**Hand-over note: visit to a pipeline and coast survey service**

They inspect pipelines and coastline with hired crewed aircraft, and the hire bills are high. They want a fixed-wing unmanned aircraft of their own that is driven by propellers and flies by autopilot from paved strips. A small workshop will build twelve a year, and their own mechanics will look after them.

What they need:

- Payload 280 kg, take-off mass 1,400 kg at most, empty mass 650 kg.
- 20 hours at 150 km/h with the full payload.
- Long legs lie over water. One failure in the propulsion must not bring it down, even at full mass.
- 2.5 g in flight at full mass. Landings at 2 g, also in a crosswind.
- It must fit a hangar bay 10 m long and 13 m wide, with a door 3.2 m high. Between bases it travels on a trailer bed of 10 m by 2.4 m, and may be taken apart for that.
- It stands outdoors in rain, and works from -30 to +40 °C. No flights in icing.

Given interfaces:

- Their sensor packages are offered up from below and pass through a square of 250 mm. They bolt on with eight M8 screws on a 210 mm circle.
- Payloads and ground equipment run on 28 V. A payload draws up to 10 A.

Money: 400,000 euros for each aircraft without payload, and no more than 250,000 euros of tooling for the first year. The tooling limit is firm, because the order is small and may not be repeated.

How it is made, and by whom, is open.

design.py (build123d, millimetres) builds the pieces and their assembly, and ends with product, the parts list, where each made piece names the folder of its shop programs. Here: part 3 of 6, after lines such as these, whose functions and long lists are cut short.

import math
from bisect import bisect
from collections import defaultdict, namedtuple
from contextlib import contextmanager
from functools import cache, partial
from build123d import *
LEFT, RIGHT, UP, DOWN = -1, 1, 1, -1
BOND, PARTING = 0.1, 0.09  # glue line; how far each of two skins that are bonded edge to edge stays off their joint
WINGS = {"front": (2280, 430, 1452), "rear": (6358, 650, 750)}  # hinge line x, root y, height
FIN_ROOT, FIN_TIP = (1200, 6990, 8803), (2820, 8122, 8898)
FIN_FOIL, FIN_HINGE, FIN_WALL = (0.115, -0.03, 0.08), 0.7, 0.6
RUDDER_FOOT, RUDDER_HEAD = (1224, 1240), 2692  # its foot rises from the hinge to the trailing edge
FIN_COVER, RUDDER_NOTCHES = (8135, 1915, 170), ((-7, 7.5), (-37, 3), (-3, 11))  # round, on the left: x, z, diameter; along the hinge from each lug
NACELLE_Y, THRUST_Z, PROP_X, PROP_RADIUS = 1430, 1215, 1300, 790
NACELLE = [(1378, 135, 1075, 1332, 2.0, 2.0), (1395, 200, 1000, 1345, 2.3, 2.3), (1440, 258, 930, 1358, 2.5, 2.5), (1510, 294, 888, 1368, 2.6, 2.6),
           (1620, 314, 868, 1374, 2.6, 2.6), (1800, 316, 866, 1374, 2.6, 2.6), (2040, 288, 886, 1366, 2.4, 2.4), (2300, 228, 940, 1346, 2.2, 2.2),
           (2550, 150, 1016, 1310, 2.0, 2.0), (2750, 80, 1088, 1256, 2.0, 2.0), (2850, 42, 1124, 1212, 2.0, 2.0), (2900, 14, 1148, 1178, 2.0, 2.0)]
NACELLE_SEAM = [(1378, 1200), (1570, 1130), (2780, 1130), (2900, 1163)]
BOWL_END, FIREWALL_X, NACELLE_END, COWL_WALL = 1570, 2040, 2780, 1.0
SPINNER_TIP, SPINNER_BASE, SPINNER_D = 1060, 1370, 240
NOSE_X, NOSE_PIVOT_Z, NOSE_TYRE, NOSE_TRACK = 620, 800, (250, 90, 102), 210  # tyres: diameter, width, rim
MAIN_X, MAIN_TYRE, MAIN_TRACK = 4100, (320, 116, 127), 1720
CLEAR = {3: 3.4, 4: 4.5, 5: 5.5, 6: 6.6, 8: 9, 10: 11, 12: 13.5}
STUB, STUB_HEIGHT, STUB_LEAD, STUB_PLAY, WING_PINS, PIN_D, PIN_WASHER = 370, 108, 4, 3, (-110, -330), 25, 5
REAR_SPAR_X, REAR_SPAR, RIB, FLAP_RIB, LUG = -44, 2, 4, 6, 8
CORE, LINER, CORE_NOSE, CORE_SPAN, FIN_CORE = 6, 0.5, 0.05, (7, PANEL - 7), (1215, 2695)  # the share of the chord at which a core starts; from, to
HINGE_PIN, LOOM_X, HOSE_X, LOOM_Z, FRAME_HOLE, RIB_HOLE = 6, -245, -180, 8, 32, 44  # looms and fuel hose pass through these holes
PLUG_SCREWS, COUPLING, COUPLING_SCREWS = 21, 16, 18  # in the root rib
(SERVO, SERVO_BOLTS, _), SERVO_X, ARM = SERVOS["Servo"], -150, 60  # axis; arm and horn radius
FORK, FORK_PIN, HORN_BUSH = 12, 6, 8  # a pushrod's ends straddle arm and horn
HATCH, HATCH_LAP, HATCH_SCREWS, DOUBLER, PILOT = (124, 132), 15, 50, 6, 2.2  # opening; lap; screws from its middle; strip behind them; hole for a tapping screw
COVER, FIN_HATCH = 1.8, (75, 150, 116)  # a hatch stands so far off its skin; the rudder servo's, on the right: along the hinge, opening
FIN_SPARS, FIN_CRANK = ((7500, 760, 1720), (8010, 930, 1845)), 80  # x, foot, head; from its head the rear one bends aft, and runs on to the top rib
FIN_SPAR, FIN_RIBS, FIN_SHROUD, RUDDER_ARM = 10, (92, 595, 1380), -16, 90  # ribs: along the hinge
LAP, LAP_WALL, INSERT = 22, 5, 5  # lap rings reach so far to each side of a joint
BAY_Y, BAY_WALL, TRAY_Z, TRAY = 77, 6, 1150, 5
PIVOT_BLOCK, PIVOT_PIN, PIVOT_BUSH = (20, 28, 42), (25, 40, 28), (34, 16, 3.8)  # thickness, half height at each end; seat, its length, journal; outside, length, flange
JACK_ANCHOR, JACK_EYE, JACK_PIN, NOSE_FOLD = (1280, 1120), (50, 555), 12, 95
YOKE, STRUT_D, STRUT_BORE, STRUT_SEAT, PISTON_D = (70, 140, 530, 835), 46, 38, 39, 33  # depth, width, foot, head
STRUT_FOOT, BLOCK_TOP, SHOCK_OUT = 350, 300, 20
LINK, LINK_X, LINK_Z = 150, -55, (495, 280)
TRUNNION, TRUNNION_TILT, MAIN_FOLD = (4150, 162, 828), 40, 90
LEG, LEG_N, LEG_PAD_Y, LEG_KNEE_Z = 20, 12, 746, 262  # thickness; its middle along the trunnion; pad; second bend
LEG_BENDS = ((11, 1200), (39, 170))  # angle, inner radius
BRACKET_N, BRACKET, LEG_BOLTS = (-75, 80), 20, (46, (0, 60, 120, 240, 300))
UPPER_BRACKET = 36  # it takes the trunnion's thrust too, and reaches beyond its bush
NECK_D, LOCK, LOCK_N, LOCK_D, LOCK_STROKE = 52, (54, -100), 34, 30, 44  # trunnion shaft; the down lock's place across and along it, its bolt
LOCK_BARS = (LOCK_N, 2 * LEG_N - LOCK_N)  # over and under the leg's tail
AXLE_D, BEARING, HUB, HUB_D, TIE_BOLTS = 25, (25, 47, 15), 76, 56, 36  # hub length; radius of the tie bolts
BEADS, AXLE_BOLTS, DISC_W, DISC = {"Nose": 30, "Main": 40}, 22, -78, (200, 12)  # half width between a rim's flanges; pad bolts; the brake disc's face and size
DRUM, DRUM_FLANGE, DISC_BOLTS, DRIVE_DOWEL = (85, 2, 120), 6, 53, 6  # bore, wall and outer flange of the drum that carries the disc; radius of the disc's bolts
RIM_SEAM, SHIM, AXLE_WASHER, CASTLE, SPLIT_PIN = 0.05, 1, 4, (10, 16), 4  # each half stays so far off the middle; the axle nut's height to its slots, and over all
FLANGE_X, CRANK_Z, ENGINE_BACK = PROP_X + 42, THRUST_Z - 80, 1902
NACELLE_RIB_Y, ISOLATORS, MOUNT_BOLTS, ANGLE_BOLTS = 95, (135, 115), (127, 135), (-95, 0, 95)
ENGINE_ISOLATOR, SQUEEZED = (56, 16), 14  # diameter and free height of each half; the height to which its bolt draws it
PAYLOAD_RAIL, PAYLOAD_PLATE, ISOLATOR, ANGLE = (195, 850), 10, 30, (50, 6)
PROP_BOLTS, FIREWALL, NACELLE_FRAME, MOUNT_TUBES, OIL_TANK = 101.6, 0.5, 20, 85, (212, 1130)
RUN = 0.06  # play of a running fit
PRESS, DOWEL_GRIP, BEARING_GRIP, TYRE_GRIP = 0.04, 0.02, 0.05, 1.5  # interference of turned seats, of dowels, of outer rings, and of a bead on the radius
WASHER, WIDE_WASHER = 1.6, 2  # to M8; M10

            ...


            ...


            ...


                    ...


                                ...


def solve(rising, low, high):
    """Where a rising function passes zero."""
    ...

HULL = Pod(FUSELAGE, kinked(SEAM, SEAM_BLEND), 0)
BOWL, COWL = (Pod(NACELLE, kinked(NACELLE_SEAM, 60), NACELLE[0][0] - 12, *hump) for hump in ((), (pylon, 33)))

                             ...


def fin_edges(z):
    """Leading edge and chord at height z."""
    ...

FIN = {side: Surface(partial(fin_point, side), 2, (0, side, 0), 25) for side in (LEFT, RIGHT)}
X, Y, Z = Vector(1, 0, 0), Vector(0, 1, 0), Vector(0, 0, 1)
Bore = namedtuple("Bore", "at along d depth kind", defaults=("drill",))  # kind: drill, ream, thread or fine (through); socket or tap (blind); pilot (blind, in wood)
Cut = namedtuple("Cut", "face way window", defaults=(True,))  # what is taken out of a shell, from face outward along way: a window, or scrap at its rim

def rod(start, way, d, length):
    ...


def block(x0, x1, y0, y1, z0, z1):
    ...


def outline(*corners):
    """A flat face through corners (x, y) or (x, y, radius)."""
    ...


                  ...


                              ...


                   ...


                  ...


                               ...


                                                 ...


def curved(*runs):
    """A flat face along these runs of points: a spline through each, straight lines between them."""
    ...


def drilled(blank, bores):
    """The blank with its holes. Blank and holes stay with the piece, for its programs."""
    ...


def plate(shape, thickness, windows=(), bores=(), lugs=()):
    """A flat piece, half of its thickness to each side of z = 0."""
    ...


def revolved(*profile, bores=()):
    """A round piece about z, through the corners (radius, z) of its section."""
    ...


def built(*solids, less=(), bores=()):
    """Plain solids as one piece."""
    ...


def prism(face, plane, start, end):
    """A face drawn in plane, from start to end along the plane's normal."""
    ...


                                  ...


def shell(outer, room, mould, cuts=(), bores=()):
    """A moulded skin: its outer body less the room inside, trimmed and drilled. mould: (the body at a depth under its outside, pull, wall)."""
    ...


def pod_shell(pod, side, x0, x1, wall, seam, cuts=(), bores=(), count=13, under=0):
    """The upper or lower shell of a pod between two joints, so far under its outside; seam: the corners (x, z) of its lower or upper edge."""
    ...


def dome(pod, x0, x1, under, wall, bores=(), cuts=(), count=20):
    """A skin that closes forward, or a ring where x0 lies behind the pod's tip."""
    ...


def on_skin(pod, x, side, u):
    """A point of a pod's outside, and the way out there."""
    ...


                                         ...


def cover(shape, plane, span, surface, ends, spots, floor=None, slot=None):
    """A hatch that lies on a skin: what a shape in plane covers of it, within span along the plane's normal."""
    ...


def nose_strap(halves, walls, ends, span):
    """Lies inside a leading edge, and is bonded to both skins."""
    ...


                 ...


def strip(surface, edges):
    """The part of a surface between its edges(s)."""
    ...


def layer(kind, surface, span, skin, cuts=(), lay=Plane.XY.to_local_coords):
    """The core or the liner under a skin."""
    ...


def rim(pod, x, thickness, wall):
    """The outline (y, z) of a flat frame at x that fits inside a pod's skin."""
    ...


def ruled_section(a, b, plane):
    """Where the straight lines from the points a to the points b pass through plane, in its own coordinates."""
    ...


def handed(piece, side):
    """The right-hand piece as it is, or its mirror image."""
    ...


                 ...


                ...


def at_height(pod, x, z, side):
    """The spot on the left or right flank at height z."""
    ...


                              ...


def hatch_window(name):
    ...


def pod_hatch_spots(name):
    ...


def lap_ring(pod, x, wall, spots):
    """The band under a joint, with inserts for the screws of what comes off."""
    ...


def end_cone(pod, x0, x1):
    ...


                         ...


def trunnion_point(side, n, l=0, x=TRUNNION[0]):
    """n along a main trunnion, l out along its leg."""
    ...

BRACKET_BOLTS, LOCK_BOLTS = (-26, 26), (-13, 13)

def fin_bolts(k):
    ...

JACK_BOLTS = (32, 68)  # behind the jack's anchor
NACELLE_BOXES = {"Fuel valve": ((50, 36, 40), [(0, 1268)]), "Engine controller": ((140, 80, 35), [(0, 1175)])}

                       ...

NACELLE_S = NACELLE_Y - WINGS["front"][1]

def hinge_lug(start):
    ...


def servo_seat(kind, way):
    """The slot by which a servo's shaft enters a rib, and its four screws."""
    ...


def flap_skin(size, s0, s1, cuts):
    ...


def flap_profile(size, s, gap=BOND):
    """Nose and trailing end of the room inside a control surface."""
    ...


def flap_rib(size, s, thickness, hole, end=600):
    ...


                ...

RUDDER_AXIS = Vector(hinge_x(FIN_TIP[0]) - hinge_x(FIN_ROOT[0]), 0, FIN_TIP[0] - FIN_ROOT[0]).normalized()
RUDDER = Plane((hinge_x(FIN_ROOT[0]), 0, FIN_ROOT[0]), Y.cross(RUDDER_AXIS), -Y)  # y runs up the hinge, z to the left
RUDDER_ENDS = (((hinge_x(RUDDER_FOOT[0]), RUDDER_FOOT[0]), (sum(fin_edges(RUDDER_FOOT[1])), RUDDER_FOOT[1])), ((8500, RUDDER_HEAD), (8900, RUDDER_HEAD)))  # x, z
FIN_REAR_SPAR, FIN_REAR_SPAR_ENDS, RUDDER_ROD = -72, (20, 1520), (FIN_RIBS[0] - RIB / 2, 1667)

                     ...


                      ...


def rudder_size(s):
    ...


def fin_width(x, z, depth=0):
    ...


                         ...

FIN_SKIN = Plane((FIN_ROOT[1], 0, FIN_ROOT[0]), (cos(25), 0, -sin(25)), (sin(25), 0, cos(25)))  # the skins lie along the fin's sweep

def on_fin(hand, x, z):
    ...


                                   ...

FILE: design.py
def fin_hatch_outline(hand, lap):
    """On the right over the rudder servo; on the left the round cover."""
    s, a, b = FIN_HATCH
    if hand == LEFT:
        return disc(*FIN_COVER[:2], FIN_COVER[2] if lap else 2 * HATCH_SCREWS - 16)
    return rudder_box(SERVO_X - a / 2 - lap / 2, SERVO_X + a / 2 + lap / 2, s - b / 2 - lap, s + b / 2 + lap, 6 + lap / 2)


@cache
def fin_hatch_spots(hand):
    s, _, b = FIN_HATCH
    pairs = four(HATCH_SCREWS, HATCH_SCREWS, on_rudder(*FIN_COVER[:2])[::-1]) if hand == LEFT else four(b / 2 + 8, HATCH_SCREWS, (s, SERVO_X))
    return [on_fin(hand, p.X, p.Z) for s, a in pairs for p in [off_rudder(a, s)]]


def make_fin_hatch(hand): return cover(fin_hatch_outline(hand, HATCH_LAP), Plane.XZ, (-hand * 20, -hand * 100), FIN[hand], [1150, 2100], fin_hatch_spots(hand), 0)
FIN_ENDS = (FIN_ROOT[0], FIN_TIP[0])
def make_fin_strap(): return nose_strap(FIN, dict.fromkeys(FIN, FIN_WALL), FIN_ENDS, (30, 1820))


def make_fin_skin(hand):
    surface, top = FIN[hand], FIN_TIP[0]
    foot = [(x, HULL.height(x, max(fin_width(x, 1190) - 3, 0), UP) + 0.6) for x in (6900, 6960, 7010, *steps(7100, 8300, 7))]
    corner = off_rudder(FIN_SHROUD, solve(lambda s: off_rudder(FIN_SHROUD, s).Z - RUDDER_HEAD - 9, 0, 2000))
    low, tail = off_rudder(FIN_SHROUD, -80), lambda z: sum(fin_edges(z)) - 2
    cuts = [outline((6800, foot[0][1]), *foot, (8500, foot[-1][1]), (8500, 900), (6800, 900)), outline((low.X, low.Z), (corner.X, corner.Z, 11), (tail(corner.Z), corner.Z), (tail(top), top), (8000, top), (8000, top + 60), (9100, top + 60), (9100, low.Z))]
    s = FIN_RIBS[0]
    cuts += [rudder_box(-46, 10, s - 1, s + 11, 4), rudder_box(SERVO_X - 48, SERVO_X + 48, s - 1, s + 11, 4)] if hand == LEFT else []
    windows = [fin_hatch_outline(hand, 0), *cuts[3:]]
    bores = [Bore(FIN_SKIN.to_local_coords(p), FIN_SKIN.to_local_coords(p - n) - FIN_SKIN.to_local_coords(p), PILOT, FIN_WALL + 1) for p, n in fin_hatch_spots(hand)]
    lay = FIN_SKIN.to_local_coords
    body = lambda depth: lay(surface.solid(steps(1140, top + 20, 5), depth, 10, -14))
    cuts = [Cut(lay(Plane.XZ.offset(hand) * face), Y * hand, window) for faces, window in ((cuts[:3], False), (windows, True)) for face in faces]
    return shell(lay(surface.solid(steps(1150, top + 8, 5), floor=PARTING)), body(FIN_WALL), (body, surface.pull, FIN_WALL), cuts, bores)


FIN_SWEEP, FIN_EAR, FIN_LOOM = RUDDER_AXIS.get_angle(Z), 22, (0, 1305)  # a rib reaches through the liners so far to each side of a spar; the rudder servo's cable
CRANKED = Plane((0, FIN_SPARS[1][2] + (FIN_CRANK + FIN_SPAR / 2) * sin(FIN_SWEEP), (FIN_CRANK + FIN_SPAR / 2) * (1 - cos(FIN_SWEEP))), X, (0, -sin(FIN_SWEEP), cos(FIN_SWEEP)))  # beyond the rear spar's bend


def on_crank(t): return tuple(Plane.YZ.offset(FIN_SPARS[1][0]).from_local_coords(CRANKED.from_local_coords((0, t, 0))))[::2]


def fin_spar_crossings(k):
    """Where the spars pass through a rib: along the rib, half the slot's length, half its width."""
    plane, (a, s) = fin_rib_plane(k), on_rudder(*on_crank(0))
    if k == 0:
        return [(a, 5.8, fin_spar_half(x, plane.origin.Z + a * plane.x_dir.Z - 6) + 0.2) for x, *_ in FIN_SPARS for a in [(x - plane.origin.X) / plane.x_dir.X]]
    return [(a, FIN_SPAR / 2 + 0.15, (fin_spar_half(*on_crank(FIN_RIBS[k] - s - RIB)) if k == 1 else FIN_SPAR) + 0.2)]


def fin_spar_flats(k):
    """Its edges lie on the liners. The upright part, and the rear spar's cranked part, which ends in a tenon."""
    (x, foot, head), bent = FIN_SPARS[k], fin_spar_half(*on_crank(0))
    mirror_of = lambda run: [(-y, z) for y, z in reversed(run)]
    edge = [(fin_spar_half(x, z), z) for z in steps(FIN_CORE[0], head - 5 * k, 9)]
    lower, neck = [(42, foot), (edge[0][0], 1080)], [[(bent, head)]] * k
    holes = [disc(0, z, 2 * fin_spar_half(x, z) - 38) for z in ((1290, 1410, 1555, 1655), (1440, 1550, 1660, 1770))[k]] + [disc(*FIN_LOOM, FRAME_HOLE)] * k
    upright = curved(lower, edge, *neck, *map(mirror_of, neck), mirror_of(edge), mirror_of(lower)) - holes
    if k == 0:
        return [upright]
    end = FIN_RIBS[2] - RIB / 2 - BOND - on_rudder(*on_crank(0))[1]
    edge, tenon = [(fin_spar_half(*on_crank(t)), t) for t in steps(0, end, 9)], [(FIN_SPAR, end), (FIN_SPAR, end + 12)]
    return [upright, curved(edge, tenon, mirror_of(tenon), mirror_of(edge)) - [disc(0, t, 2 * fin_spar_half(*on_crank(t)) - 22) for t in steps(62, end - 50, 8)]]


def make_fin_spar(k):
    upright, *cranked = fin_spar_flats(k)
    with BuildPart() as spar:
        extrude(upright, amount=FIN_SPAR / 2, both=True)
        for flat in cranked:
            half, head = fin_spar_half(*on_crank(0)), FIN_SPARS[k][2]
            revolve(Plane.XZ.offset(-head) * box(-half, half, -FIN_SPAR / 2, FIN_SPAR / 2), Axis((0, head, FIN_CRANK + FIN_SPAR / 2), X), FIN_SWEEP)
            extrude(CRANKED * flat, amount=FIN_SPAR / 2, both=True)
    return drilled(spar.part, through(fin_bolts(k), CLEAR[8], FIN_SPAR))


def fin_rib_plane(k): return Plane(off_rudder(0, FIN_RIBS[k]), RUDDER.x_dir, RUDDER_AXIS)  # y to the right
def fin_rear_spar_x(s): return FIN_REAR_SPAR + s / 60


def fin_core_edges(z):
    nose, c = fin_edges(z)
    rear = hinge_x(z) + (fin_rear_spar_x(on_rudder(hinge_x(z), z)[1]) - 2 * REAR_SPAR) / cos(FIN_SWEEP)
    return math.sqrt(CORE_NOSE), math.sqrt((rear - nose) / c)


FIN_CORES, FIN_BARE = {hand: strip(FIN[hand], fin_core_edges) for hand in FIN}, (-245, 160)  # round the servo's hatch and arm, the skins have no core


def make_fin_layer(kind, hand):
    (a, s), half = on_rudder(*FIN_COVER[:2]), HATCH_SCREWS + 11
    windows = [rudder_box(b - FIN_EAR - 3, b + FIN_EAR + 3, FIN_RIBS[k] - 5, FIN_RIBS[k] + 5, 4) for k in (0, 1) for b, *_ in fin_spar_crossings(k)]
    windows += [rudder_box(a - half - 2, a + half + 2, s - half, s + half, 4)] * (hand == LEFT)
    lay = FIN_SKIN.to_local_coords
    cuts = [Cut(lay(Plane.XZ.offset(hand) * face), Y * hand, face in windows) for face in (rudder_box(FIN_BARE[0], 0, -150, FIN_BARE[1], 20), *windows)]
    return layer(kind, FIN_CORES[hand], FIN_CORE, FIN_WALL, cuts, lay)


def fin_run(plane, us, depth): return ruled_section(*([FIN[RIGHT].inset(z, u, depth) for u in us] for z in FIN_ENDS), plane)


def fin_section(plane, end, start=0.02, depth=FIN_WALL + BOND):
    run = fin_run(plane, steps(start, end, 49), depth)
    return curved(run[::-1], [(x, -y) for x, y in run])


def make_fin_rib(k):
    plane, end = fin_rib_plane(k), fin_rear_spar_x(FIN_RIBS[k]) - REAR_SPAR / 2 - 0.15
    windows, bores = [], through([(0, 0)], HINGE_PIN + 0.1, RIB, "ream")
    windows += [box(a - long, a + long, -wide, wide) for a, long, wide in fin_spar_crossings(k)]
    windows += [disc(a, 0, d) for a, d in (((-370, 90), (-500, 90), (-630, 86), (-890, 50)), ((-150, 60), (-270, 70), (-500, 70), (-620, 54)), ((-130, 34), (-240, 38), (-340, 36)))[k]]
    if k == 0:
        slot, screws = servo_seat("Rudder servo", UP)
        windows, bores = [*windows, slot], bores + screws
    section = fin_section(plane.offset(RIB / 2), 0.9)
    nose, ((core, _),) = section.bounding_box().min.X, fin_run(plane, [math.sqrt(CORE_NOSE)], 0)
    ears = [a + way * FIN_EAR for a, *_ in fin_spar_crossings(k) if k < 2 for way in (-1, 1)]
    stops, inside = [core - 5, *ears, FIN_BARE[0] + 3 if k == 0 else 0], fin_section(plane.offset(RIB / 2), 0.9, 0.15, lined(FIN_WALL))
    with BuildSketch() as rib:
        add(section)
        add([face for a, b in zip(stops[::2], stops[1::2]) for face in (box(a, b, -150, 150) - inside).faces()], mode=Mode.SUBTRACT)  # cores and liners
        add([box(end, 500, -150, 150), box(-2000, 0.974 * nose + 3, -150, 150)], mode=Mode.SUBTRACT)  # rear spar; nose strap
    return plate(rib.sketch, RIB, windows, bores, [hinge_lug(end - 8)])


FIN_REAR_SPAR_PLANE = Plane(off_rudder(FIN_REAR_SPAR, 0), off_rudder(fin_rear_spar_x(1000), 1000) - off_rudder(FIN_REAR_SPAR, 0), Y.cross(off_rudder(fin_rear_spar_x(1000), 1000) - off_rudder(FIN_REAR_SPAR, 0)))


def make_fin_rear_spar():
    ends = [(s, FIN_REAR_SPAR_PLANE.from_local_coords((s, 0, REAR_SPAR / 2))) for s in FIN_REAR_SPAR_ENDS]
    (s0, w0), (s1, w1) = ((s, fin_width(p.X, p.Z, FIN_WALL + 0.15)) for s, p in ends)
    return plate(outline((s0, -w0), (s1, -w1), (s1, w1), (s0, w0)), REAR_SPAR, [box(s - RIB / 2 - 0.5, s + RIB / 2 + 0.5, -LUG - 0.2, LUG + 0.2) for s in FIN_RIBS])


ROD_CAP = (hinge_x(FIN_TIP[0]), 17, 1.5)  # over the hinge rod: x, its screws, thickness


def rod_cap_screws(x=ROD_CAP[0]): return [(x + way * ROD_CAP[1], 0) for way in (-1, 1)]
def make_rod_cap(): return plate(box(-25, 25, -11, 11, 6), ROD_CAP[2], bores=through(rod_cap_screws(0), 3.2, ROD_CAP[2]))
def make_fin_tip_rib(z): return plate(fin_section(Plane((0, 0, z + 3)), 0.97), 6, [disc(hinge_x(z), 0, 9)], through(rod_cap_screws(), PILOT, 6))
FIN_TIP_RIBS = (FIN_TIP[0] - 3, RUDDER_HEAD + 13)


def make_fin_head_rib():
    """Shuts the fin over the rudder; the hinge pin passes through it."""
    z = FIN_TIP_RIBS[1]
    return plate(fin_section(Plane((0, 0, z + 3)), 0.97), 6, [disc(hinge_x(z), 0, 9), disc(8300, 0, 40), disc(8420, 0, 40)])


def make_rudder_skin(hand):
    """In the hinge's frame; the right skin is the mirror image of the left."""
    scrap = []
    for way, ends in zip((DOWN, UP), RUDDER_ENDS):
        (a0, s0), (a1, s1) = (on_rudder(*p) for p in ends)
        line = [(a, s0 + (s1 - s0) * (a - a0) / (a1 - a0)) for a in (-90, 620)]
        scrap.append(outline(*line, *((a, s + way * 260) for a, s in line[::-1])))
    notches = [box(-90, LUG + 10, s + low, s + high, 6.5) for s, (low, high) in zip(FIN_RIBS, RUDDER_NOTCHES)]
    return handed(flap_skin(rudder_size, 0, 1610, scrap + notches), -hand)


def rudder_rib_start(k): return FIN_RIBS[k] + (7 if k == 0 else 3) if k < 2 else FIN_RIBS[k] - 3 - FLAP_RIB
def make_rudder_rib(k): return flap_rib(rudder_size, rudder_rib_start(k) + FLAP_RIB, FLAP_RIB, HINGE_PIN + 0.1, 600 if k else 240)


def rudder_end_plane(k):
    (x0, z0), (x1, z1) = RUDDER_ENDS[k]
    return Plane((x0, 0, z0), (x1 - x0, 0, z1 - z0), (z0 - z1, 0, x1 - x0)).offset(1.6 if k == 0 else -1.6)


def make_rudder_end(k):
    plane = rudder_end_plane(k)
    rings = [[RUDDER.from_local_coords((a, s, h)) for run in flap_profile(rudder_size, s) for a, h in run] for s in (0, 1610)]
    points = ruled_section(*rings, plane)
    points = [(x + 0.5 * (i < 13), y) for i, (x, y) in enumerate(points)]
    (pin,) = ruled_section([off_rudder(0, 0)], [off_rudder(0, 1610)], plane)
    return plate(curved(points[:13], points[13:]), 3, [disc(*pin, 9)])


# ---------------------------------------------------------------- nacelle, about its own centre plane
COWL_JOINT, FRAME_X, MOUNT_X = FIREWALL_X + 15, FIREWALL_X + FIREWALL + NACELLE_FRAME / 2, ENGINE_BACK + SQUEEZED
FIREWALL_HOLES, GROMMET = {"engine": (-21, 1316), "fuel": (21, 1316), "starter": (63, 1316), "alternator": (-63, 1316), "controls": (0, 1352)}, 20  # y, z
EXHAUST, EXHAUST_HOLE, SPINNER_SCREW_X = in_plan(COWL, 1830, -235, DOWN), 80, SPINNER_BASE - 14
ROOF, SEAM_LIP, OIL_DOOR = (1378, 0.5), 5, (1962, 1250, 55, 35)  # height and wall; along the flanks; on the right flank: x, z, half length, half height
BEARER, BEARER_Y, BEARER_SCREWS = (360, 20, 13, 10), 85, steps(45, 345, 4)  # over the roof: length, height at each end, thickness; its screws from the firewall
INLETS = {"Radiator": (135, 992, 1078, 36), "Oil cooler": (100, 915, 955, 18)}  # half width, bottom, top, corner
MOUNT_RING, MOUNT_FOOT, ISOLATOR_SEAT, SNUBBER = 8, 10, 24, 4


@cache
def bowl_spots(): return [on_skin(COWL, BOWL_END - 11, side, u) for side in (UP, DOWN) for u in steps(0.125, 0.875, 4)]
@cache
def cowl_spots(x): return [on_skin(COWL, x, DOWN, u) for u in steps(0.1, 0.9, 5)]
COWL_SCREW_ROWS = (BOWL_END + 11, FIREWALL_X + 8)


def make_bowl():
    """The cheek inlets cool the barrels, the chin inlet feeds the radiator and the slot the oil cooler."""
    inlets = [disc(0, THRUST_Z, 150), *(box(side * 133, side * 217, 1158, 1272, 36) for side in (LEFT, RIGHT)), *(box(-half, half, *rest) for half, *rest in INLETS.values())]
    return dome(BOWL, NACELLE[0][0], BOWL_END - BOND, 0, COWL_WALL, skin_holes(bowl_spots(), COWL_WALL), [Cut(Plane.YZ.offset(BOWL_END) * face, -X) for face in inlets])


def make_duct(name):
    """Is bonded into the bowl, and leads all the air of an inlet through its cooler; it stands clear of that, as the engine moves."""
    (half, low, high, r), (rear, thickness, wide, bottom, top, rounded, _) = INLETS[name], COOLERS[name]
    end = rear - thickness - 8
    passage = lambda grow, past: Solid.make_loft([(Plane.YZ.offset(x) * box(-a - grow, a + grow, b - grow, c + grow, corner + grow)).outer_wire() for x, a, b, c, corner in (
        (NACELLE[0][0] - 5 - past, half, low, high, r), (end - 30, half, low, high, r), (end + past, wide - 14, bottom + 3, top - 3, rounded - 6))], ruled=True)
    with BuildPart() as duct:
        add(passage(3, 0), clean=False)
        add(passage(1, 0.01), mode=Mode.SUBTRACT, clean=False)
        add(BOWL.closed(BOWL.stations(NACELLE[0][0] + 2, BOWL_END + 40, 20), COWL_WALL + BOND), mode=Mode.INTERSECT, clean=False)
    return drilled(duct.part, [])


def make_cowl_ring(): return lap_ring(BOWL, BOWL_END, COWL_WALL, bowl_spots() + cowl_spots(COWL_SCREW_ROWS[0]))

COWL_SEAM = [(x, NACELLE_SEAM[1][1]) for x in (BOWL_END - 30, NACELLE_END + 30)]


def wing_belly(x, y): return WINGS["front"][2] + wing_height(NACELLE_S - abs(y), x - WINGS["front"][0], DOWN)


def wing_window():
    """Where the nacelle's back meets the wing."""
    rise = lambda x, y: COWL.height(x, y, UP) - wing_belly(x, y) + 1.5
    x0, x1 = solve(lambda x: rise(x, 0), 1600, 1800), solve(lambda x: -rise(x, 0), 2100, 2300)
    xs = [(x0 + x1) / 2 - (x1 - x0) / 2 * cos(a) for a in steps(0, 180, 19)[1:-1]]
    edge = [(x, solve(lambda y: -rise(x, y), 0, 220)) for x in xs]
    return upward(Face(Wire(Edge.make_spline([(x0, 0), *edge, (x1, 0), *((x, -y) for x, y in reversed(edge))], periodic=True))))


def oil_door_outline(lap):
    """Over the oil tank's neck"""
    x, z, a, b = OIL_DOOR
    return box(x - a - lap / 2, x + a + lap / 2, z - b - lap, z + b + lap, 12 + lap / 4)


@cache
def oil_door_spots(): return [at_height(COWL, x, z, RIGHT) for z, x in four(OIL_DOOR[3] + 10, HATCH_SCREWS, OIL_DOOR[1::-1])]
def make_oil_door(): return cover(oil_door_outline(18), Plane.XZ, (-160, -340), COWL.half[UP], COWL.stations(OIL_DOOR[0] - 90, OIL_DOOR[0] + 90, 5), oil_door_spots())


def make_nacelle_back():
    cuts = [from_above(wing_window(), 1300), Cut(Plane.XZ.offset(-190) * oil_door_outline(0), Y)]
    return pod_shell(COWL, UP, BOWL_END, NACELLE_END, COWL_WALL, COWL_SEAM, cuts, skin_holes(oil_door_spots(), COWL_WALL, PILOT), count=42)


def make_seam_lip():
    edge = [(x, max(COWL.width(x, COWL_SEAM[0][1] + h) for h in (BOND, SEAM_LIP)) + BOND) for x in steps(BOWL_END + 5, NACELLE_END - 5, 25)]
    return plate(curved(edge, [(x, y + SEAM_LIP) for x, y in reversed(edge)]), SEAM_LIP)


def bearer_bolts(): return [(side * BEARER_Y, ROOF[0] + (ROOF[1] + BEARER[1]) / 2) for side in (LEFT, RIGHT)]
def roof_screws(): return [(FIREWALL_X - a, side * BEARER_Y) for side in (LEFT, RIGHT) for a in BEARER_SCREWS]


def make_roof():
    """Shuts the engine bay off from the wing; it is welded to the firewall, and hangs from two bearers."""
    z, wall = ROOF
    edge = [(x, COWL.width(x, z + wall / 2, COWL_WALL + 0.6)) for x in [*steps(BOWL_END + 42, 1700, 5), *steps(1740, FIREWALL_X, 6)]]
    return plate(curved(edge, [(x, -y) for x, y in reversed(edge)]), wall, bores=through(roof_screws(), CLEAR[4], wall))


def make_roof_bearer():
    """Forward from the firewall at x = 0; the roof lies on y = 0."""
    length, root, tip, thickness = BEARER
    bores = [Bore((0, root / 2, 0), -X, 5, 16, "tap"), *(Bore((-a, 0, 0), Y, 4, 8, "tap") for a in BEARER_SCREWS)]
    return plate(outline((0, 0), (0, root), (-length, tip, 5), (-length, 0)), thickness, bores=bores)


def make_lower_cowl():
    outlet = box(1885, 2020, -160, 160, 25)  # for the cooling air
    screws = skin_holes([spot for x in COWL_SCREW_ROWS for spot in cowl_spots(x)], COWL_WALL)
    exhaust = Bore(EXHAUST[0], -EXHAUST[1], EXHAUST_HOLE, 15)
    return pod_shell(COWL, DOWN, BOWL_END, COWL_JOINT, COWL_WALL, COWL_SEAM, [from_above(outlet, 1050, DOWN)], [*screws, exhaust], 8)


def make_nacelle_belly():
    return pod_shell(COWL, DOWN, COWL_JOINT, NACELLE_END, COWL_WALL, COWL_SEAM, [hatch_window("Nacelle")], skin_holes(pod_hatch_spots("Nacelle"), COWL_WALL, PILOT), 14)


def make_nacelle_cone(): return end_cone(COWL, NACELLE_END, NACELLE[-1][0])
def make_nacelle_end_rib(): return plate(rim(COWL, NACELLE_END - 6, 12, COWL_WALL), 12, [disc(0, 1170, 70)])
def mount_bolts(): return four(*MOUNT_BOLTS, (0, CRANK_Z))
def oil_tank_bolts(): return [(OIL_TANK[0], OIL_TANK[1] + h) for h in (-60, 60)]


def firewall(x, thickness, windows=(), bores=(), gap=0):
    windows = [box(-300, 300, wing_belly(FIREWALL_X, 200) - 3, 1600), *(disc(*hole, GROMMET) for hole in FIREWALL_HOLES.values()), *windows]
    return plate(rim(COWL, x, thickness, COWL_WALL + gap), thickness, windows, [*through(mount_bolts(), CLEAR[10], thickness), *through(oil_tank_bolts(), CLEAR[6], thickness),
                                                                              *through(bearer_bolts(), CLEAR[5], thickness), *bores])


def make_firewall(): return firewall(FIREWALL_X + FIREWALL / 2, FIREWALL, gap=0.5)


def make_nacelle_frame():
    onto = Plane.YZ.offset(FRAME_X)
    screws = [Bore(onto.to_local_coords(p - n * COWL_WALL), Vector(-n.Y, -n.Z, -n.X), 4, 12, "tap") for p, n in cowl_spots(COWL_SCREW_ROWS[1])]
    boxes = [Bore((y, z, NACELLE_FRAME / 2), -Z, 4, 8, "tap") for y, z in box_screws(NACELLE_BOXES)]
    beside = [outline((-160, 935, 12), (-160, 1325, 10), (-255, 1215, 100), (-255, 1020, 100)), box(160, 255, 1095, 1165, 15),
              outline((160, 935, 12), (245, 1045, 10), (160, 1045, 12)), outline((160, 1215, 12), (245, 1215, 10), (160, 1325, 10))]  # on the right, clear of the oil tank's screws
    return firewall(FRAME_X, NACELLE_FRAME, [box(-66, 66, 925, 1240, 35), *beside], screws + boxes)


def make_angle():
    """Ties the nacelle frame (on x = 0) to a nacelle rib (on y = 0)."""
    leg, wall = ANGLE
    section = outline((0, 0), (leg, 0), (leg, wall), (wall, wall), (wall, leg), (0, leg))
    bores = [Bore((27, wall, h), -Y, CLEAR[8], wall) for h in ANGLE_BOLTS] + [Bore((wall, MOUNT_BOLTS[0] - NACELLE_RIB_Y - 3, way * MOUNT_BOLTS[1]), -X, CLEAR[10], wall) for way in (UP, DOWN)]
    return built(prism(section, Plane.XY, -155, 155), bores=bores)


def make_mount_ring():
    a, b = (half + 30 for half in ISOLATORS)
    quarter = [(a - 20, b - 60, 20), (MOUNT_TUBES - 23, b - 60, 18), (MOUNT_TUBES - 23, b - 20, 18)]
    window = outline(*both([*((x, -y, r) for x, y, r in reversed(quarter)), *quarter]))
    return plate(box(-a, a, -b, b, 30), MOUNT_RING, [window], through(four(*ISOLATORS), ISOLATOR_SEAT, MOUNT_RING))


def make_isolator_sleeve(): return make_sleeve(CLEAR[10], 16, 2 * SQUEEZED + MOUNT_RING)
def make_snubbing_washer(): return make_sleeve(CLEAR[10], ENGINE_ISOLATOR[0], SNUBBER)


def make_mount_foot():
    return plate(box(-148, 148, -22, 22, 15), MOUNT_FOOT, bores=through([(way * MOUNT_BOLTS[0], 0) for way in (-1, 1)], 10, MOUNT_FOOT, "thread"))


MOUNT_STRUT = Vector(FIREWALL_X - MOUNT_FOOT - MOUNT_X - MOUNT_RING, 0, MOUNT_BOLTS[1] - ISOLATORS[1])  # from the ring to a foot


def make_mount_tube():
    """Along z, mitred at both ends."""
    length, mitre = MOUNT_STRUT.length, MOUNT_STRUT.Z / MOUNT_STRUT.X
    between = prism(outline((-20, -20 * mitre), (20, 20 * mitre), (20, length + 20 * mitre), (-20, length - 20 * mitre)), Plane.XZ, -20, 20)
    with BuildPart() as tube:
        with BuildSketch(Plane.XY.offset(-20)):
            Circle(12.5)
            Circle(9.5, mode=Mode.SUBTRACT)
        extrude(amount=length + 40)
        add(between, mode=Mode.INTERSECT)
    return drilled(tube.part, [])


def prop_bolts(): return [polar(PROP_BOLTS / 2, a) for a in range(0, 360, 60)]
def spinner_spots(): return [(Vector(*polar(SPINNER_D / 2, a), FLANGE_X - SPINNER_SCREW_X), Vector(*polar(1, a), 0)) for a in range(0, 360, 60)]


# Backplate, spinner, hub and shaft: z points forward from the face of the propeller flange, y along the blades
def make_backplate():
    r, depth = SPINNER_D / 2 - 2.7, SPINNER_BASE - FLANGE_X - 2
    screws = [Bore(p - n * 2.7, -n, 4, 7, "thread") for p, n in spinner_spots()]
    return revolved((23.5, 0), (r - 6, 0), (r - 6, -depth), (r, -depth), (r, 3), (r - 1, 4), (23.5, 4), bores=[*(Bore((x, y, 4), -Z, CLEAR[8], 4) for x, y in prop_bolts()), *screws])


def make_spinner():
    base, shoulder, tip = FLANGE_X - SPINNER_BASE, 8, FLANGE_X - SPINNER_TIP
    r, wall = SPINNER_D / 2, 2.5
    ogive = Edge.make_spline([(r, shoulder), (0.86 * r, 0.38 * tip), (0.52 * r, 0.73 * tip), (0.11 * r, 0.97 * tip), (0, tip)], [(0, 1), (-1, 0)])
    inside = [ogive @ t + (ogive % t).cross(Z) * -wall for t in steps(0, 0.9, 8)]
    with BuildPart() as spinner:
        with BuildSketch(Plane.XZ):
            with BuildLine():
                add(ogive)
                Polyline((0, tip), (0, inside[-1].Y), *reversed(inside), (r - wall, base), (r, base), (r, shoulder))
            make_face()
        revolve(axis=Axis.Z)
        add(prism(outline((-30, base - 5), (30, base - 5), (30, FLANGE_X - PROP_X + 30, 29), (-30, FLANGE_X - PROP_X + 30, 29)), Plane.XZ, -150, 150), mode=Mode.SUBTRACT)
    return drilled(spinner.part, skin_holes(spinner_spots(), wall))


# ---------------------------------------------------------------- landing gear
def make_bush(bore, outer, length, flange, thickness, bores=()):
    """Its flange stands on z = 0."""
    r, seat = bore / 2, (outer + PRESS) / 2
    return revolved((r + 0.5, thickness), (flange / 2, thickness), (flange / 2, 0), (seat, 0), (seat, 0.5 - length), (seat - 0.5, -length), (r, -length), (r, thickness - 0.5), bores=bores)


def make_sleeve(bore, outer, length): return revolved((bore / 2, 0), (outer / 2, 0), (outer / 2, length), (bore / 2, length))


# Nose leg: x from the strut's axis
YOKE_BORE, STRUT_LOWER, STRUT_TOP, PISTON_HEAD, PISTON_FOOT, PLUG_FOOT, SPRING_D = 50, 54, 862, (410, 515), 240, 790, 36
YOKE_HUBS = (95, 70)  # the yoke is solid so far from its foot and from its head
GLAND, GLAND_PIN, COLLAR_PIN = 40, 5, 6
PLUG_PIN_Z, PISTON_PIN_Z, DRIVE_PINS, SERVO_POSTS, POST = 851, 262, 12, (27, 45), 45
LINK_PLATE, LINK_PIN, AXLE_BLOCK = 6, 8, 42
SENSOR, SENSOR_TIP = (8, 34), Vector(STRUT_BORE / 2 + 0.5, 0, PISTON_HEAD[0] - 11)  # it sees the piston's head only within 9 of full extension, in the air
KNEE = (LINK_X - math.sqrt(LINK ** 2 - ((LINK_Z[0] - LINK_Z[1]) / 2) ** 2), sum(LINK_Z) / 2)


def make_yoke():
    depth, width, foot, head = YOKE
    shape = outline(*both([(depth / 2, foot), (depth / 2, 640, 60), (width / 2, 745, 60), (width / 2, head, 8)]))
    window = outline(*both([(26, foot + YOKE_HUBS[0], 11), (26, 650, 40), (52, head - YOKE_HUBS[1], 11)]))
    x, z = JACK_EYE
    with BuildPart() as yoke:
        with BuildSketch(Plane.YZ):
            add(shape)
            add(window, mode=Mode.SUBTRACT)
        extrude(amount=depth / 2, both=True)
        add([block(depth / 2, x + 15, side * 8.2, side * 17, z - 17, z + 17) for side in (LEFT, RIGHT)])
        add(rod((0, 0, foot), Z, YOKE_BORE, head - foot), mode=Mode.SUBTRACT)
    bores = [Bore((0, side * width / 2, NOSE_PIVOT_Z), Y * -side, PIVOT_PIN[0], 50, "ream") for side in (LEFT, RIGHT)] + [Bore((x, 17, z), -Y, JACK_PIN - DOWEL_GRIP, 34, "ream")]
    return drilled(yoke.part, bores + [Bore((a, b, head), -Z, 5, 13, "tap") for a, b in four(*SERVO_POSTS)])


def make_yoke_bush(): return make_bush(PIVOT_PIN[2], *PIVOT_BUSH[:2], PIVOT_BUSH[0] + 10, PIVOT_BUSH[2])


def make_trunnion_pin():
    """z = 0 on the yoke's side; it is drawn out by the thread in its head."""
    seat, length, run, head = (PIVOT_PIN[0] + PRESS) / 2, PIVOT_PIN[1], (PIVOT_PIN[2] - RUN) / 2, PIVOT_BUSH[0] / 2 - 0.5
    neck = BAY_Y - BAY_WALL / 2 + PIVOT_BUSH[1] - YOKE[1] / 2 + 0.3
    return revolved((0, neck + 4), (head - 0.5, neck + 4), (head, neck + 3.5), (head, neck), (run, neck), (run, 0), (seat, 0), (seat, 1 - length), (seat - 1, -length), (0, -length),
                    bores=[Bore((0, 0, neck + 4), -Z, 8, 12, "tap")])


def make_strut():
    shoulder, r, big = YOKE[2] - 4, (STRUT_D - RUN) / 2, (STRUT_LOWER + PRESS) / 2
    seat, bore = STRUT_SEAT / 2, STRUT_BORE / 2
    return revolved((seat + 0.5, STRUT_FOOT), (big - 1, STRUT_FOOT), (big, STRUT_FOOT + 1), (big, shoulder), (r, shoulder), (r, STRUT_TOP - 0.5), (r - 0.5, STRUT_TOP), (seat + 0.5, STRUT_TOP),
                    (seat, STRUT_TOP - 0.5), (seat, PLUG_FOOT - 1), (bore, PLUG_FOOT - 2), (bore, STRUT_FOOT + GLAND + 2), (seat, STRUT_FOOT + GLAND + 1), (seat, STRUT_FOOT + 0.5),
                    bores=[Bore((r, 0, PLUG_PIN_Z), -X, 8 - DOWEL_GRIP, STRUT_D, "ream"), Bore((big, 0, LINK_Z[0]), -X, COLLAR_PIN - DOWEL_GRIP, 9, "ream"),
                           Bore((0, big, STRUT_FOOT + GLAND / 2), -Y, GLAND_PIN - DOWEL_GRIP, STRUT_LOWER + 0.2, "ream"), Bore((big, 0, SENSOR_TIP.Z), -X, SENSOR[0], 9, "fine")])


def make_gland():
    """Guides the piston and stops it; two dowels keep it in the strut."""
    return make_bush(PISTON_D + RUN, STRUT_SEAT, GLAND, 50, 4, [Bore((0, STRUT_SEAT / 2 + 0.1, -GLAND / 2), -Y, GLAND_PIN - DOWEL_GRIP, STRUT_SEAT + 0.2, "ream")])


def drive_holes(z, way, d): return [Bore((x, 0, z), Z * way, d, 12, "socket") for x in (-DRIVE_PINS, DRIVE_PINS)]


def make_strut_plug():
    """Seats the spring; the steering servo's two pins drive it."""
    r, top = (STRUT_SEAT - RUN) / 2, STRUT_TOP + 8
    return revolved((0, PLUG_FOOT), (r - 1, PLUG_FOOT), (r, PLUG_FOOT + 1), (r, STRUT_TOP), (STRUT_D / 2 - 0.5, STRUT_TOP), (STRUT_D / 2 - 0.5, top), (0, top),
                    bores=[Bore((r, 0, PLUG_PIN_Z), -X, 8 - DOWEL_GRIP, STRUT_SEAT, "ream"), *(b._replace(at=(0, b.at[0], top)) for b in drive_holes(top, DOWN, 6))])


def make_strut_collar():
    foot = YOKE[3] + 4.2
    return revolved((STRUT_D / 2, foot), (28, foot), (28, STRUT_TOP - 1), (27, STRUT_TOP), (STRUT_D / 2, STRUT_TOP), bores=[Bore((28, 0, PLUG_PIN_Z), -X, 8 - DOWEL_GRIP, 56, "ream")])


def make_piston():
    r, seat, head = (PISTON_D - RUN) / 2, (PISTON_D - RUN) / 2 - 0.5, STRUT_BORE / 2 - 0.1
    return revolved((0, PISTON_FOOT), (seat - 1, PISTON_FOOT), (seat, PISTON_FOOT + 1), (seat, BLOCK_TOP), (r, BLOCK_TOP), (r, PISTON_HEAD[0]), (head, PISTON_HEAD[0]),
                    (head, PISTON_HEAD[1] - 1), (head - 1, PISTON_HEAD[1]), (0, PISTON_HEAD[1]), bores=[Bore((0, seat, PISTON_PIN_Z), -Y, 8 - DOWEL_GRIP, PISTON_D, "ream")])


def make_jack_bracket():
    """A beam between the bay walls, with a fork for the jack's eye at the origin."""
    half, root, rear = BAY_Y - BAY_WALL / 2, 21, JACK_BOLTS[1] + 11
    side = [(rear, half), (root, half), (root, 30, 6), (-15, 30), (-15, 10.1), (root, 10.1, 6)]
    screws = [Bore((x, way * half, 0), Y * -way, 8, 16, "tap") for x in JACK_BOLTS for way in (LEFT, RIGHT)]
    return plate(outline(*side, *((x, -y, *r) for x, y, *r in reversed(side))), 25, bores=[*screws, Bore((0, 30, 0), -Y, JACK_PIN - DOWEL_GRIP, 60, "ream")])


def make_axle_block():
    z, half = NOSE_TYRE[0] / 2, AXLE_BLOCK / 2
    shape = outline((-25, z - 25, 24.9), (25, z - 25, 24.9), (25, BLOCK_TOP, 4), (-30, BLOCK_TOP, 12), (LINK_X - 11, LINK_Z[1] + 11, 9), (LINK_X - 11, LINK_Z[1] - 11, 9), (-25, 235, 40))
    bores = [Bore((x, half, h), -Y, d, AXLE_BLOCK, "ream") for x, h, d in ((0, z, AXLE_D), (0, PISTON_PIN_Z, 8 - DOWEL_GRIP), (LINK_X, LINK_Z[1], LINK_PIN - DOWEL_GRIP))]
    less = [rod((0, 0, PISTON_FOOT - 2), Z, PISTON_D - 1, 80), prism(box(-13, 13, z + 28, 215, 12), Plane.XZ, -half, half)]
    return built(prism(shape, Plane.XZ, -half, half), less=less, bores=bores)


def make_steering_collar():
    half = AXLE_BLOCK / 2 - LINK_PLATE - 0.1
    with BuildPart() as collar:
        with BuildSketch() as plan:
            Circle(35)
            add(box(LINK_X - 11, 0, -half, half))
            fillet([v for v in plan.vertices() if -35 < v.X < 0 and abs(v.Y) > 1], 8)
            Circle(STRUT_LOWER / 2, mode=Mode.SUBTRACT)
        extrude(amount=10, both=True)
    return drilled(collar.part, [Bore((LINK_X, half, 0), -Y, LINK_PIN + 0.05, 2 * half, "ream"), Bore((35, 0, 0), -X, COLLAR_PIN - DOWEL_GRIP, 9, "ream")])


def make_torque_link():
    """A pin is pressed into the end at the origin; the other end turns on the next pin."""
    shape = outline((-9, -9, 8.9), (LINK / 2, -13, 100), (LINK + 9, -9, 8), (LINK + 9, 9, 8), (LINK / 2, 13, 100), (-9, 9, 8.9))
    return plate(shape, LINK_PLATE, bores=through([(0, 0)], LINK_PIN - DOWEL_GRIP, LINK_PLATE, "ream") + through([(LINK, 0)], LINK_PIN + 0.05, LINK_PLATE, "ream"))


def make_servo_plate():
    return plate(box(-35, 35, -55, 55, 8), 6, [disc(0, 0, 36)], through([*four(*SERVO_POSTS), *four(*SERVO_BOLTS[::-1])], CLEAR[5], 6))


# Wheels: z along the axle from the tyre's middle, outboard
def axle_end():
    """Bearing seats and the M20 x 1.5 thread, from the inner bearing outward."""
    r, end = (AXLE_D - 0.03) / 2, HUB / 2
    tip = end + AXLE_WASHER + CASTLE[1] + 3
    return [(r, -end), (r, end + 1), (r - 0.5, end + 1.5), (9, end + 1.5), (9, end + 4.5), (10, end + 4.5), (10, tip - 1), (9, tip), (0, tip)]


SPLIT_PIN_W = HUB / 2 + AXLE_WASHER + sum(CASTLE) / 2
def split_pin_hole(z): return Bore((10, 0, z), -X, SPLIT_PIN, 20)


def make_nose_axle():
    half = [(r, z + NOSE_TRACK / 2) for r, z in axle_end()[1:]]
    return revolved(*((r, -z) for r, z in reversed(half)), *half, bores=[split_pin_hole(way * (NOSE_TRACK / 2 + SPLIT_PIN_W)) for way in (-1, 1)])


PAD_W = LEG_PAD_Y + LEG / 2 - MAIN_TRACK / 2  # the leg's outer face


def make_main_axle():
    bolts = [Bore((x, y, PAD_W), Z, 8, 10, "thread") for x, y in four(AXLE_BOLTS, AXLE_BOLTS)]
    return revolved((0, PAD_W), (41, PAD_W), (41, PAD_W + 10), (17, PAD_W + 10, 3), (17, -HUB / 2), *axle_end(), bores=[*bolts, split_pin_hole(SPLIT_PIN_W)])


def tie_bolts(): return [polar(TIE_BOLTS, a) for a in range(0, 360, 60)]
def disc_bolts(): return [polar(DISC_BOLTS, a) for a in range(0, 360, 60)]
def drive_dowels(r): return [polar(r, a) for a in range(30, 360, 120)]
def make_axle_spacer(): return make_sleeve(AXLE_D + 0.2, 32, HUB - 2 * BEARING[2] - SHIM)
def make_axle_washer(): return make_sleeve(AXLE_D + 0.2, 32, AXLE_WASHER)


def make_hub():
    end, seat, r = HUB / 2, (BEARING[1] - BEARING_GRIP) / 2, (HUB_D - RUN) / 2
    half = [(43, 3), (r, 3), (r, end - 0.5), (r - 0.5, end), (seat + 0.5, end), (seat, end - 0.5), (seat, end - BEARING[2]), (21, end - BEARING[2])]
    return revolved(*half, *((a, -z) for a, z in reversed(half)), bores=through(tie_bolts(), CLEAR[6], 6))


def tyre_size(wheel): return NOSE_TYRE if wheel == "Nose" else MAIN_TYRE


def make_rim(wheel, inner=False):
    """The halves are clamped on the hub's flange, and meet under the tube. The outer one passes the tube's valve; dowels drive the inner one of a braked wheel."""
    r, bead = tyre_size(wheel)[2] / 2, BEADS[wheel]
    bores = [Bore((x, y, 7), -Z, CLEAR[6], 4) for x, y in tie_bolts()]
    if not inner:
        bores.append(Bore((0, r, 20), -Y, 9, 5))
    elif wheel == "Main":
        bores += [Bore((x, y, 7), -Z, DRIVE_DOWEL + 0.1, 4, "ream") for x, y in drive_dowels(TIE_BOLTS)]
    return revolved((HUB_D / 2, 3), (r - 4, 3), (r - 4, RIM_SEAM), (r, RIM_SEAM), (r, bead), (r + 10, bead), (r + 10, bead + 4, 1.5), (r - 4, bead + 4, 2), (r - 4, 7), (HUB_D / 2, 7), bores=bores)


def make_disc_drum():
    """Its floor is bolted to the rim and its flange to the disc, each with three dowels for the torque; its thin stainless wall passes little of the heat."""
    (bore, wall, flange), floor, face = DRUM, -7 - DRUM_FLANGE, DISC_W + DRUM_FLANGE
    bores = [Bore((x, y, z), -Z, d, DRUM_FLANGE, kind) for z, bolts, r in ((-7, tie_bolts(), TIE_BOLTS), (face, disc_bolts(), DISC_BOLTS))
             for spots, d, kind in ((bolts, CLEAR[6], "drill"), (drive_dowels(r), DRIVE_DOWEL - DOWEL_GRIP, "ream")) for x, y in spots]
    return revolved((HUB_D / 2, floor), (bore / 2, floor, 1), (bore / 2, DISC_W), (flange / 2, DISC_W), (flange / 2, face), (bore / 2 + wall, face, 1), (bore / 2 + wall, -7), (HUB_D / 2, -7), bores=bores)


def make_brake_disc():
    """Its holes leave it room to grow when hot."""
    return plate(disc(0, 0, DISC[0]), DISC[1], [disc(0, 0, DRUM[0])], through(disc_bolts(), CLEAR[6], DISC[1]) + through(drive_dowels(DISC_BOLTS), DRIVE_DOWEL + 0.2, DISC[1], "ream"))


# Main trunnion: z along its axis, y out along the leg, x aft
def leg_bolts(): return [polar(LEG_BOLTS[0], 90 + a) for a in LEG_BOLTS[1]]
def actuator_bolts(): return four(26, 26)
SHAFT_ENDS = (BRACKET_N[0] - BRACKET / 2, BRACKET_N[1] + BRACKET / 2)


def make_trunnion_shaft():
    r, neck, face = (40 - RUN) / 2, NECK_D / 2, LEG_N - LEG / 2
    low, high = BRACKET_N[0] + BRACKET / 2 + 3.1, BRACKET_N[1] - BRACKET / 2 - 3.1
    bores = [Bore((x, y, face), -Z, 12, 16, "thread") for x, y in leg_bolts()] + drive_holes(SHAFT_ENDS[0], UP, 8)
    return revolved((0, SHAFT_ENDS[0]), (r - 1, SHAFT_ENDS[0]), (r, SHAFT_ENDS[0] + 1), (r, low), (neck, low), (neck, face - 16, 4), (60, face - 16), (60, face), (neck, face), (neck, high), (r, high),
                    (r, SHAFT_ENDS[1] - 1), (r - 1, SHAFT_ENDS[1]), (0, SHAFT_ENDS[1]), bores=bores)


def make_bracket(lower):
    x0, x1 = back("Gear frame") - TRUNNION[0], front("Trunnion frame") - TRUNNION[0]
    bores = [Bore((x, y, 0), X * way, 10, 24, "tap") for x, way in ((x0, 1), (x1, -1)) for y in BRACKET_BOLTS]
    windows = [disc(0, 0, 46), box(x0 + 38, -58, -24, 24, 12)]
    if lower:
        return plate(box(x0, x1, -40, 40), BRACKET, windows, bores + through(actuator_bolts(), CLEAR[6], BRACKET))
    return plate(box(x0, x1, -40, 40), UPPER_BRACKET, [*windows, disc(*leg_bolts()[0], 22)], bores + through(leg_bolts()[1:], 20, UPPER_BRACKET))  # the leg's bolts pass through


LOCK_SCREWS = (-32, 32)


def make_lock_bar():
    """Lies between the frames, one to each side of the leg's tail, so that the down lock's bolt is in double shear."""
    x0, x1 = back("Gear frame") - TRUNNION[0], front("Trunnion frame") - TRUNNION[0]
    bores = [Bore((x, y, 0), X * way, 10, 24, "tap") for x, way in ((x0, 1), (x1, -1)) for y in LOCK_BOLTS]
    bores += through([(LOCK[0], 0)], LOCK_D + 0.1, BRACKET, "ream") + [Bore((LOCK[0] + x, 0, BRACKET / 2), -Z, 6, 12, "tap") for x in LOCK_SCREWS]
    return built(block(x0, x1, -25, 25, -BRACKET / 2, BRACKET / 2), bores=bores)


def leg_straights():
    """Lengths from the trunnion to the first bend, between the bends, and from the second to the axle."""
    root, a, b = trunnion_point(RIGHT, LEG_N), TRUNNION_TILT, TRUNNION_TILT + LEG_BENDS[0][0]
    out, down = LEG_PAD_Y - root.Y, root.Z - LEG_KNEE_Z
    first, second = ((radius + LEG / 2) * tan(angle / 2) for angle, radius in LEG_BENDS)
    return (out * sin(b) - down * cos(b)) / sin(b - a) - first, (down * cos(a) - out * sin(a)) / sin(b - a) - first - second, LEG_KNEE_Z - MAIN_TYRE[0] / 2 - second


def leg_flats():
    """The three flat stretches, each from its own start. The root forks round the shaft, and its tail takes the down lock."""
    (a, b, c), x, (wide, narrow) = leg_straights(), MAIN_X - TRUNNION[0], (52, 42)
    fork, tail, edge = NECK_D / 2 + 0.5, LOCK[1] - 28, LOCK[0] + 30
    root = outline((x + wide, a), (x - wide, a), (x - wide, 10, 60), (-48, -58, 10), (-fork, -58), (-fork, fork, fork - 0.1), (fork, fork, fork - 0.1), (fork, tail, 18), (edge, tail, 28), (edge, 0, 200), (x + wide, 270, 300))
    return root, outline((x - wide, 0), (x + wide, 0), (x + narrow, b), (x - narrow, b)), outline((x - narrow, 0), (x + narrow, 0), (x + narrow, c + narrow, 41), (x - narrow, c + narrow, 41))


def make_leg(hand):
    plane, x = Plane.XY.offset(LEG_N), MAIN_X - TRUNNION[0]
    with BuildPart() as leg:
        for flat, length, bend in zip(leg_flats(), leg_straights(), (*LEG_BENDS, None)):
            add(prism(flat, plane, -LEG / 2, LEG / 2))
            plane = Plane(plane.from_local_coords((0, length, 0)), X, plane.z_dir)
            if bend:
                end = flat.edges().sort_by(Axis.Y)[-1]
                section = Plane(plane.origin, X, -plane.y_dir) * box(x - end.length / 2, x + end.length / 2, -LEG / 2, LEG / 2)
                axis = Axis(plane.origin - plane.z_dir * (bend[1] + LEG / 2), -X)
                revolve(section, axis, bend[0])
                plane = Plane(Vertex(plane.origin).rotate(axis, bend[0]).center(), X, plane.z_dir.rotate(Axis((0, 0, 0), -X), bend[0]))
    pad = [Bore(plane.from_local_coords((a, b, LEG / 2)), -plane.z_dir, CLEAR[8], LEG) for a, b in four(AXLE_BOLTS, AXLE_BOLTS, (x, 0))]
    return handed(drilled(leg.part, [*pad, Bore((*LOCK, LEG_N + LEG / 2), -Z, LOCK_D + 0.5, LEG), *(Bore((a, b, LEG_N + LEG / 2), -Z, CLEAR[12], LEG) for a, b in leg_bolts())]), hand)


# ---------------------------------------------------------------- bought parts, by their outsides
CAP_HEADS = {3: 5.5, 4: 7, 5: 8.5, 6: 10, 8: 13, 10: 16, 12: 18}  # ISO 4762: as high as the thread is wide
NUTS = {5: (8, 6.2), 6: (10, 7), 8: (13, 9.2), 10: (16, 11.4), 12: (18, 14.4)}  # across flats, height


def hexagon(across, z0, z1): return prism(outline(*(polar(across / 2 / cos(30), a) for a in range(0, 360, 60))), Plane.XY, z0, z1)
def make_cap_screw(d, length): return built(rod((0, 0, -length), Z, d, length), rod((0, 0, 0), Z, CAP_HEADS[d], d), less=[hexagon(0.8 * d, d / 2, d)])
def make_button_screw(length): return built(revolved((0, -length), (2, -length), (2, 0), (3.8, 0), (3.8, 0.5), (1.8, 2.2), (0, 2.2)), less=[hexagon(2.5, 0.9, 3)])
def make_tapping_screw(): return revolved((0, -13), (0.3, -13), (1.45, -10.7), (1.45, 0), (2.75, 0), (2.75, 1.4), (1.8, 2.4), (0, 2.4))
def make_washer(d): return make_sleeve(d + 0.4, 2 * d, WASHER) if d < 10 else make_sleeve(d + 0.5, 2 * d, WIDE_WASHER)
def make_insert(): return make_sleeve(4, INSERT, INSERT)
def make_nut(d, size=None): return built(hexagon((size or NUTS[d])[0], 0, (size or NUTS[d])[1]), less=[rod((0, 0, 0), Z, d, 20)])
def make_dowel(d, length): return revolved((0, 0), (0.4 * d, 0), (d / 2, d / 10), (d / 2, length - d / 10), (0.4 * d, length), (0, length))


def make_castle_nut():
    slots = [Rot(0, 0, a) * block(-20, 20, -2.25, 2.25, *CASTLE) for a in (0, 60, 120)]
    return built(hexagon(30, 0, CASTLE[0]), rod((0, 0, 0), Z, 28, CASTLE[1]), less=[rod((0, 0, 0), Z, 20, CASTLE[1]), *slots])


def make_split_pin():
    """Along x. Its eye sits in one of the nut's slots; its legs are opened, and tapped down on the nut."""
    d, floor = SPLIT_PIN - 0.3, (CASTLE[0] - CASTLE[1]) / 2
    return built(rod((-16, 0, 0), X, d, 28), rod((13.5, -d / 2, 0.5), Y, 6.5, d), block(-16.1, -14.2, -7, 7, floor, floor + d))


def make_bearing_ring(inner):
    """The cone with its rollers, or the cup; their wide end points away from z = 0."""
    (bore, outer, width), gap = BEARING, 0 if inner else 0.03
    seat = (bore if inner else outer) / 2
    return revolved((seat, 0), (17.5 + gap, 0), (21.5 + gap, width), (seat, width))


SHOULDER_SCREWS = {FORK_PIN: (FORK, 5, 9.5, 10, 4.5, 3), PIN_D: (90, 20, 27, 36, 16, 12)}  # ISO 7379: shoulder's length, thread, its length, head, its height, key


def make_shoulder_screw(d):
    """The shoulder stands on z = 0."""
    length, size, reach, head, height, key = SHOULDER_SCREWS[d]
    r, lead = (d - (RUN if d == PIN_D else 0.03)) / 2, d / 25
    shoulder = revolved((0, 0), (r - lead, 0), (r, lead), (r, length), (0, length))
    return built(rod((0, 0, -reach), Z, size, reach), shoulder, rod((0, 0, length), Z, head, height), less=[hexagon(key, length + height / 2, length + height)])


def make_anchor_nut():
    """Its foot reaches toward -x."""
    return built(prism(box(-34, 17, -17, 17, 8), Plane.XY, 0, 3), rod((0, 0, 0), Z, 30, 18), less=[rod((0, 0, 0), Z, 20, 18)], bores=[Bore((x, y, 3), -Z, CLEAR[5], 3) for x, y in anchor_screws([(0, 0)])])


def make_root_plug():
    """Its flange lies on z = 0, and its socket reaches into the wing."""
    return built(prism(box(-26, 26, -26, 26, 4), Plane.XY, 0, 3), rod((0, 0, -22), Z, RIB_HOLE - 0.4, 58), bores=[Bore((x, y, 3), -Z, CLEAR[3], 3) for x, y in four(PLUG_SCREWS, PLUG_SCREWS)])


def make_root_coupling():
    bores = [Bore((0, way * COUPLING_SCREWS, 3), -Z, CLEAR[3], 3) for way in (-1, 1)]
    return built(prism(box(-12, 12, -24, 24, 6), Plane.XY, 0, 3), rod((0, 0, -24), Z, COUPLING - 0.4, 25), rod((0, 0, 0), Z, 22, 36), less=[rod((0, 0, -24), Z, 8, 60)], bores=bores)


def make_strut_spring(): return built(rod((0, 0, 0), Z, SPRING_D, PLUG_FOOT - PISTON_HEAD[1]))


def make_down_lock():
    """Its flange stands on z = 0."""
    flange = prism(box(-40, 40, -25, 25, 8), Plane.XY, 0, 5)
    return built(flange, rod((0, 0, 5), Z, 46, 90), rod((0, 0, 95), Z, 16, 8), less=[rod((0, 0, 0), Z, LOCK_D + 0.1, 24 + LOCK_STROKE + 0.5)], bores=[Bore((x, 0, 5), -Z, CLEAR[6], 5) for x in LOCK_SCREWS])


def make_lock_bolt():
    tip, r = LOCK_BARS[1] - LOCK_N - BRACKET, LOCK_D / 2
    return revolved((0, tip), (r - 2, tip), (r, tip + 4), (r, 24), (0, 24))
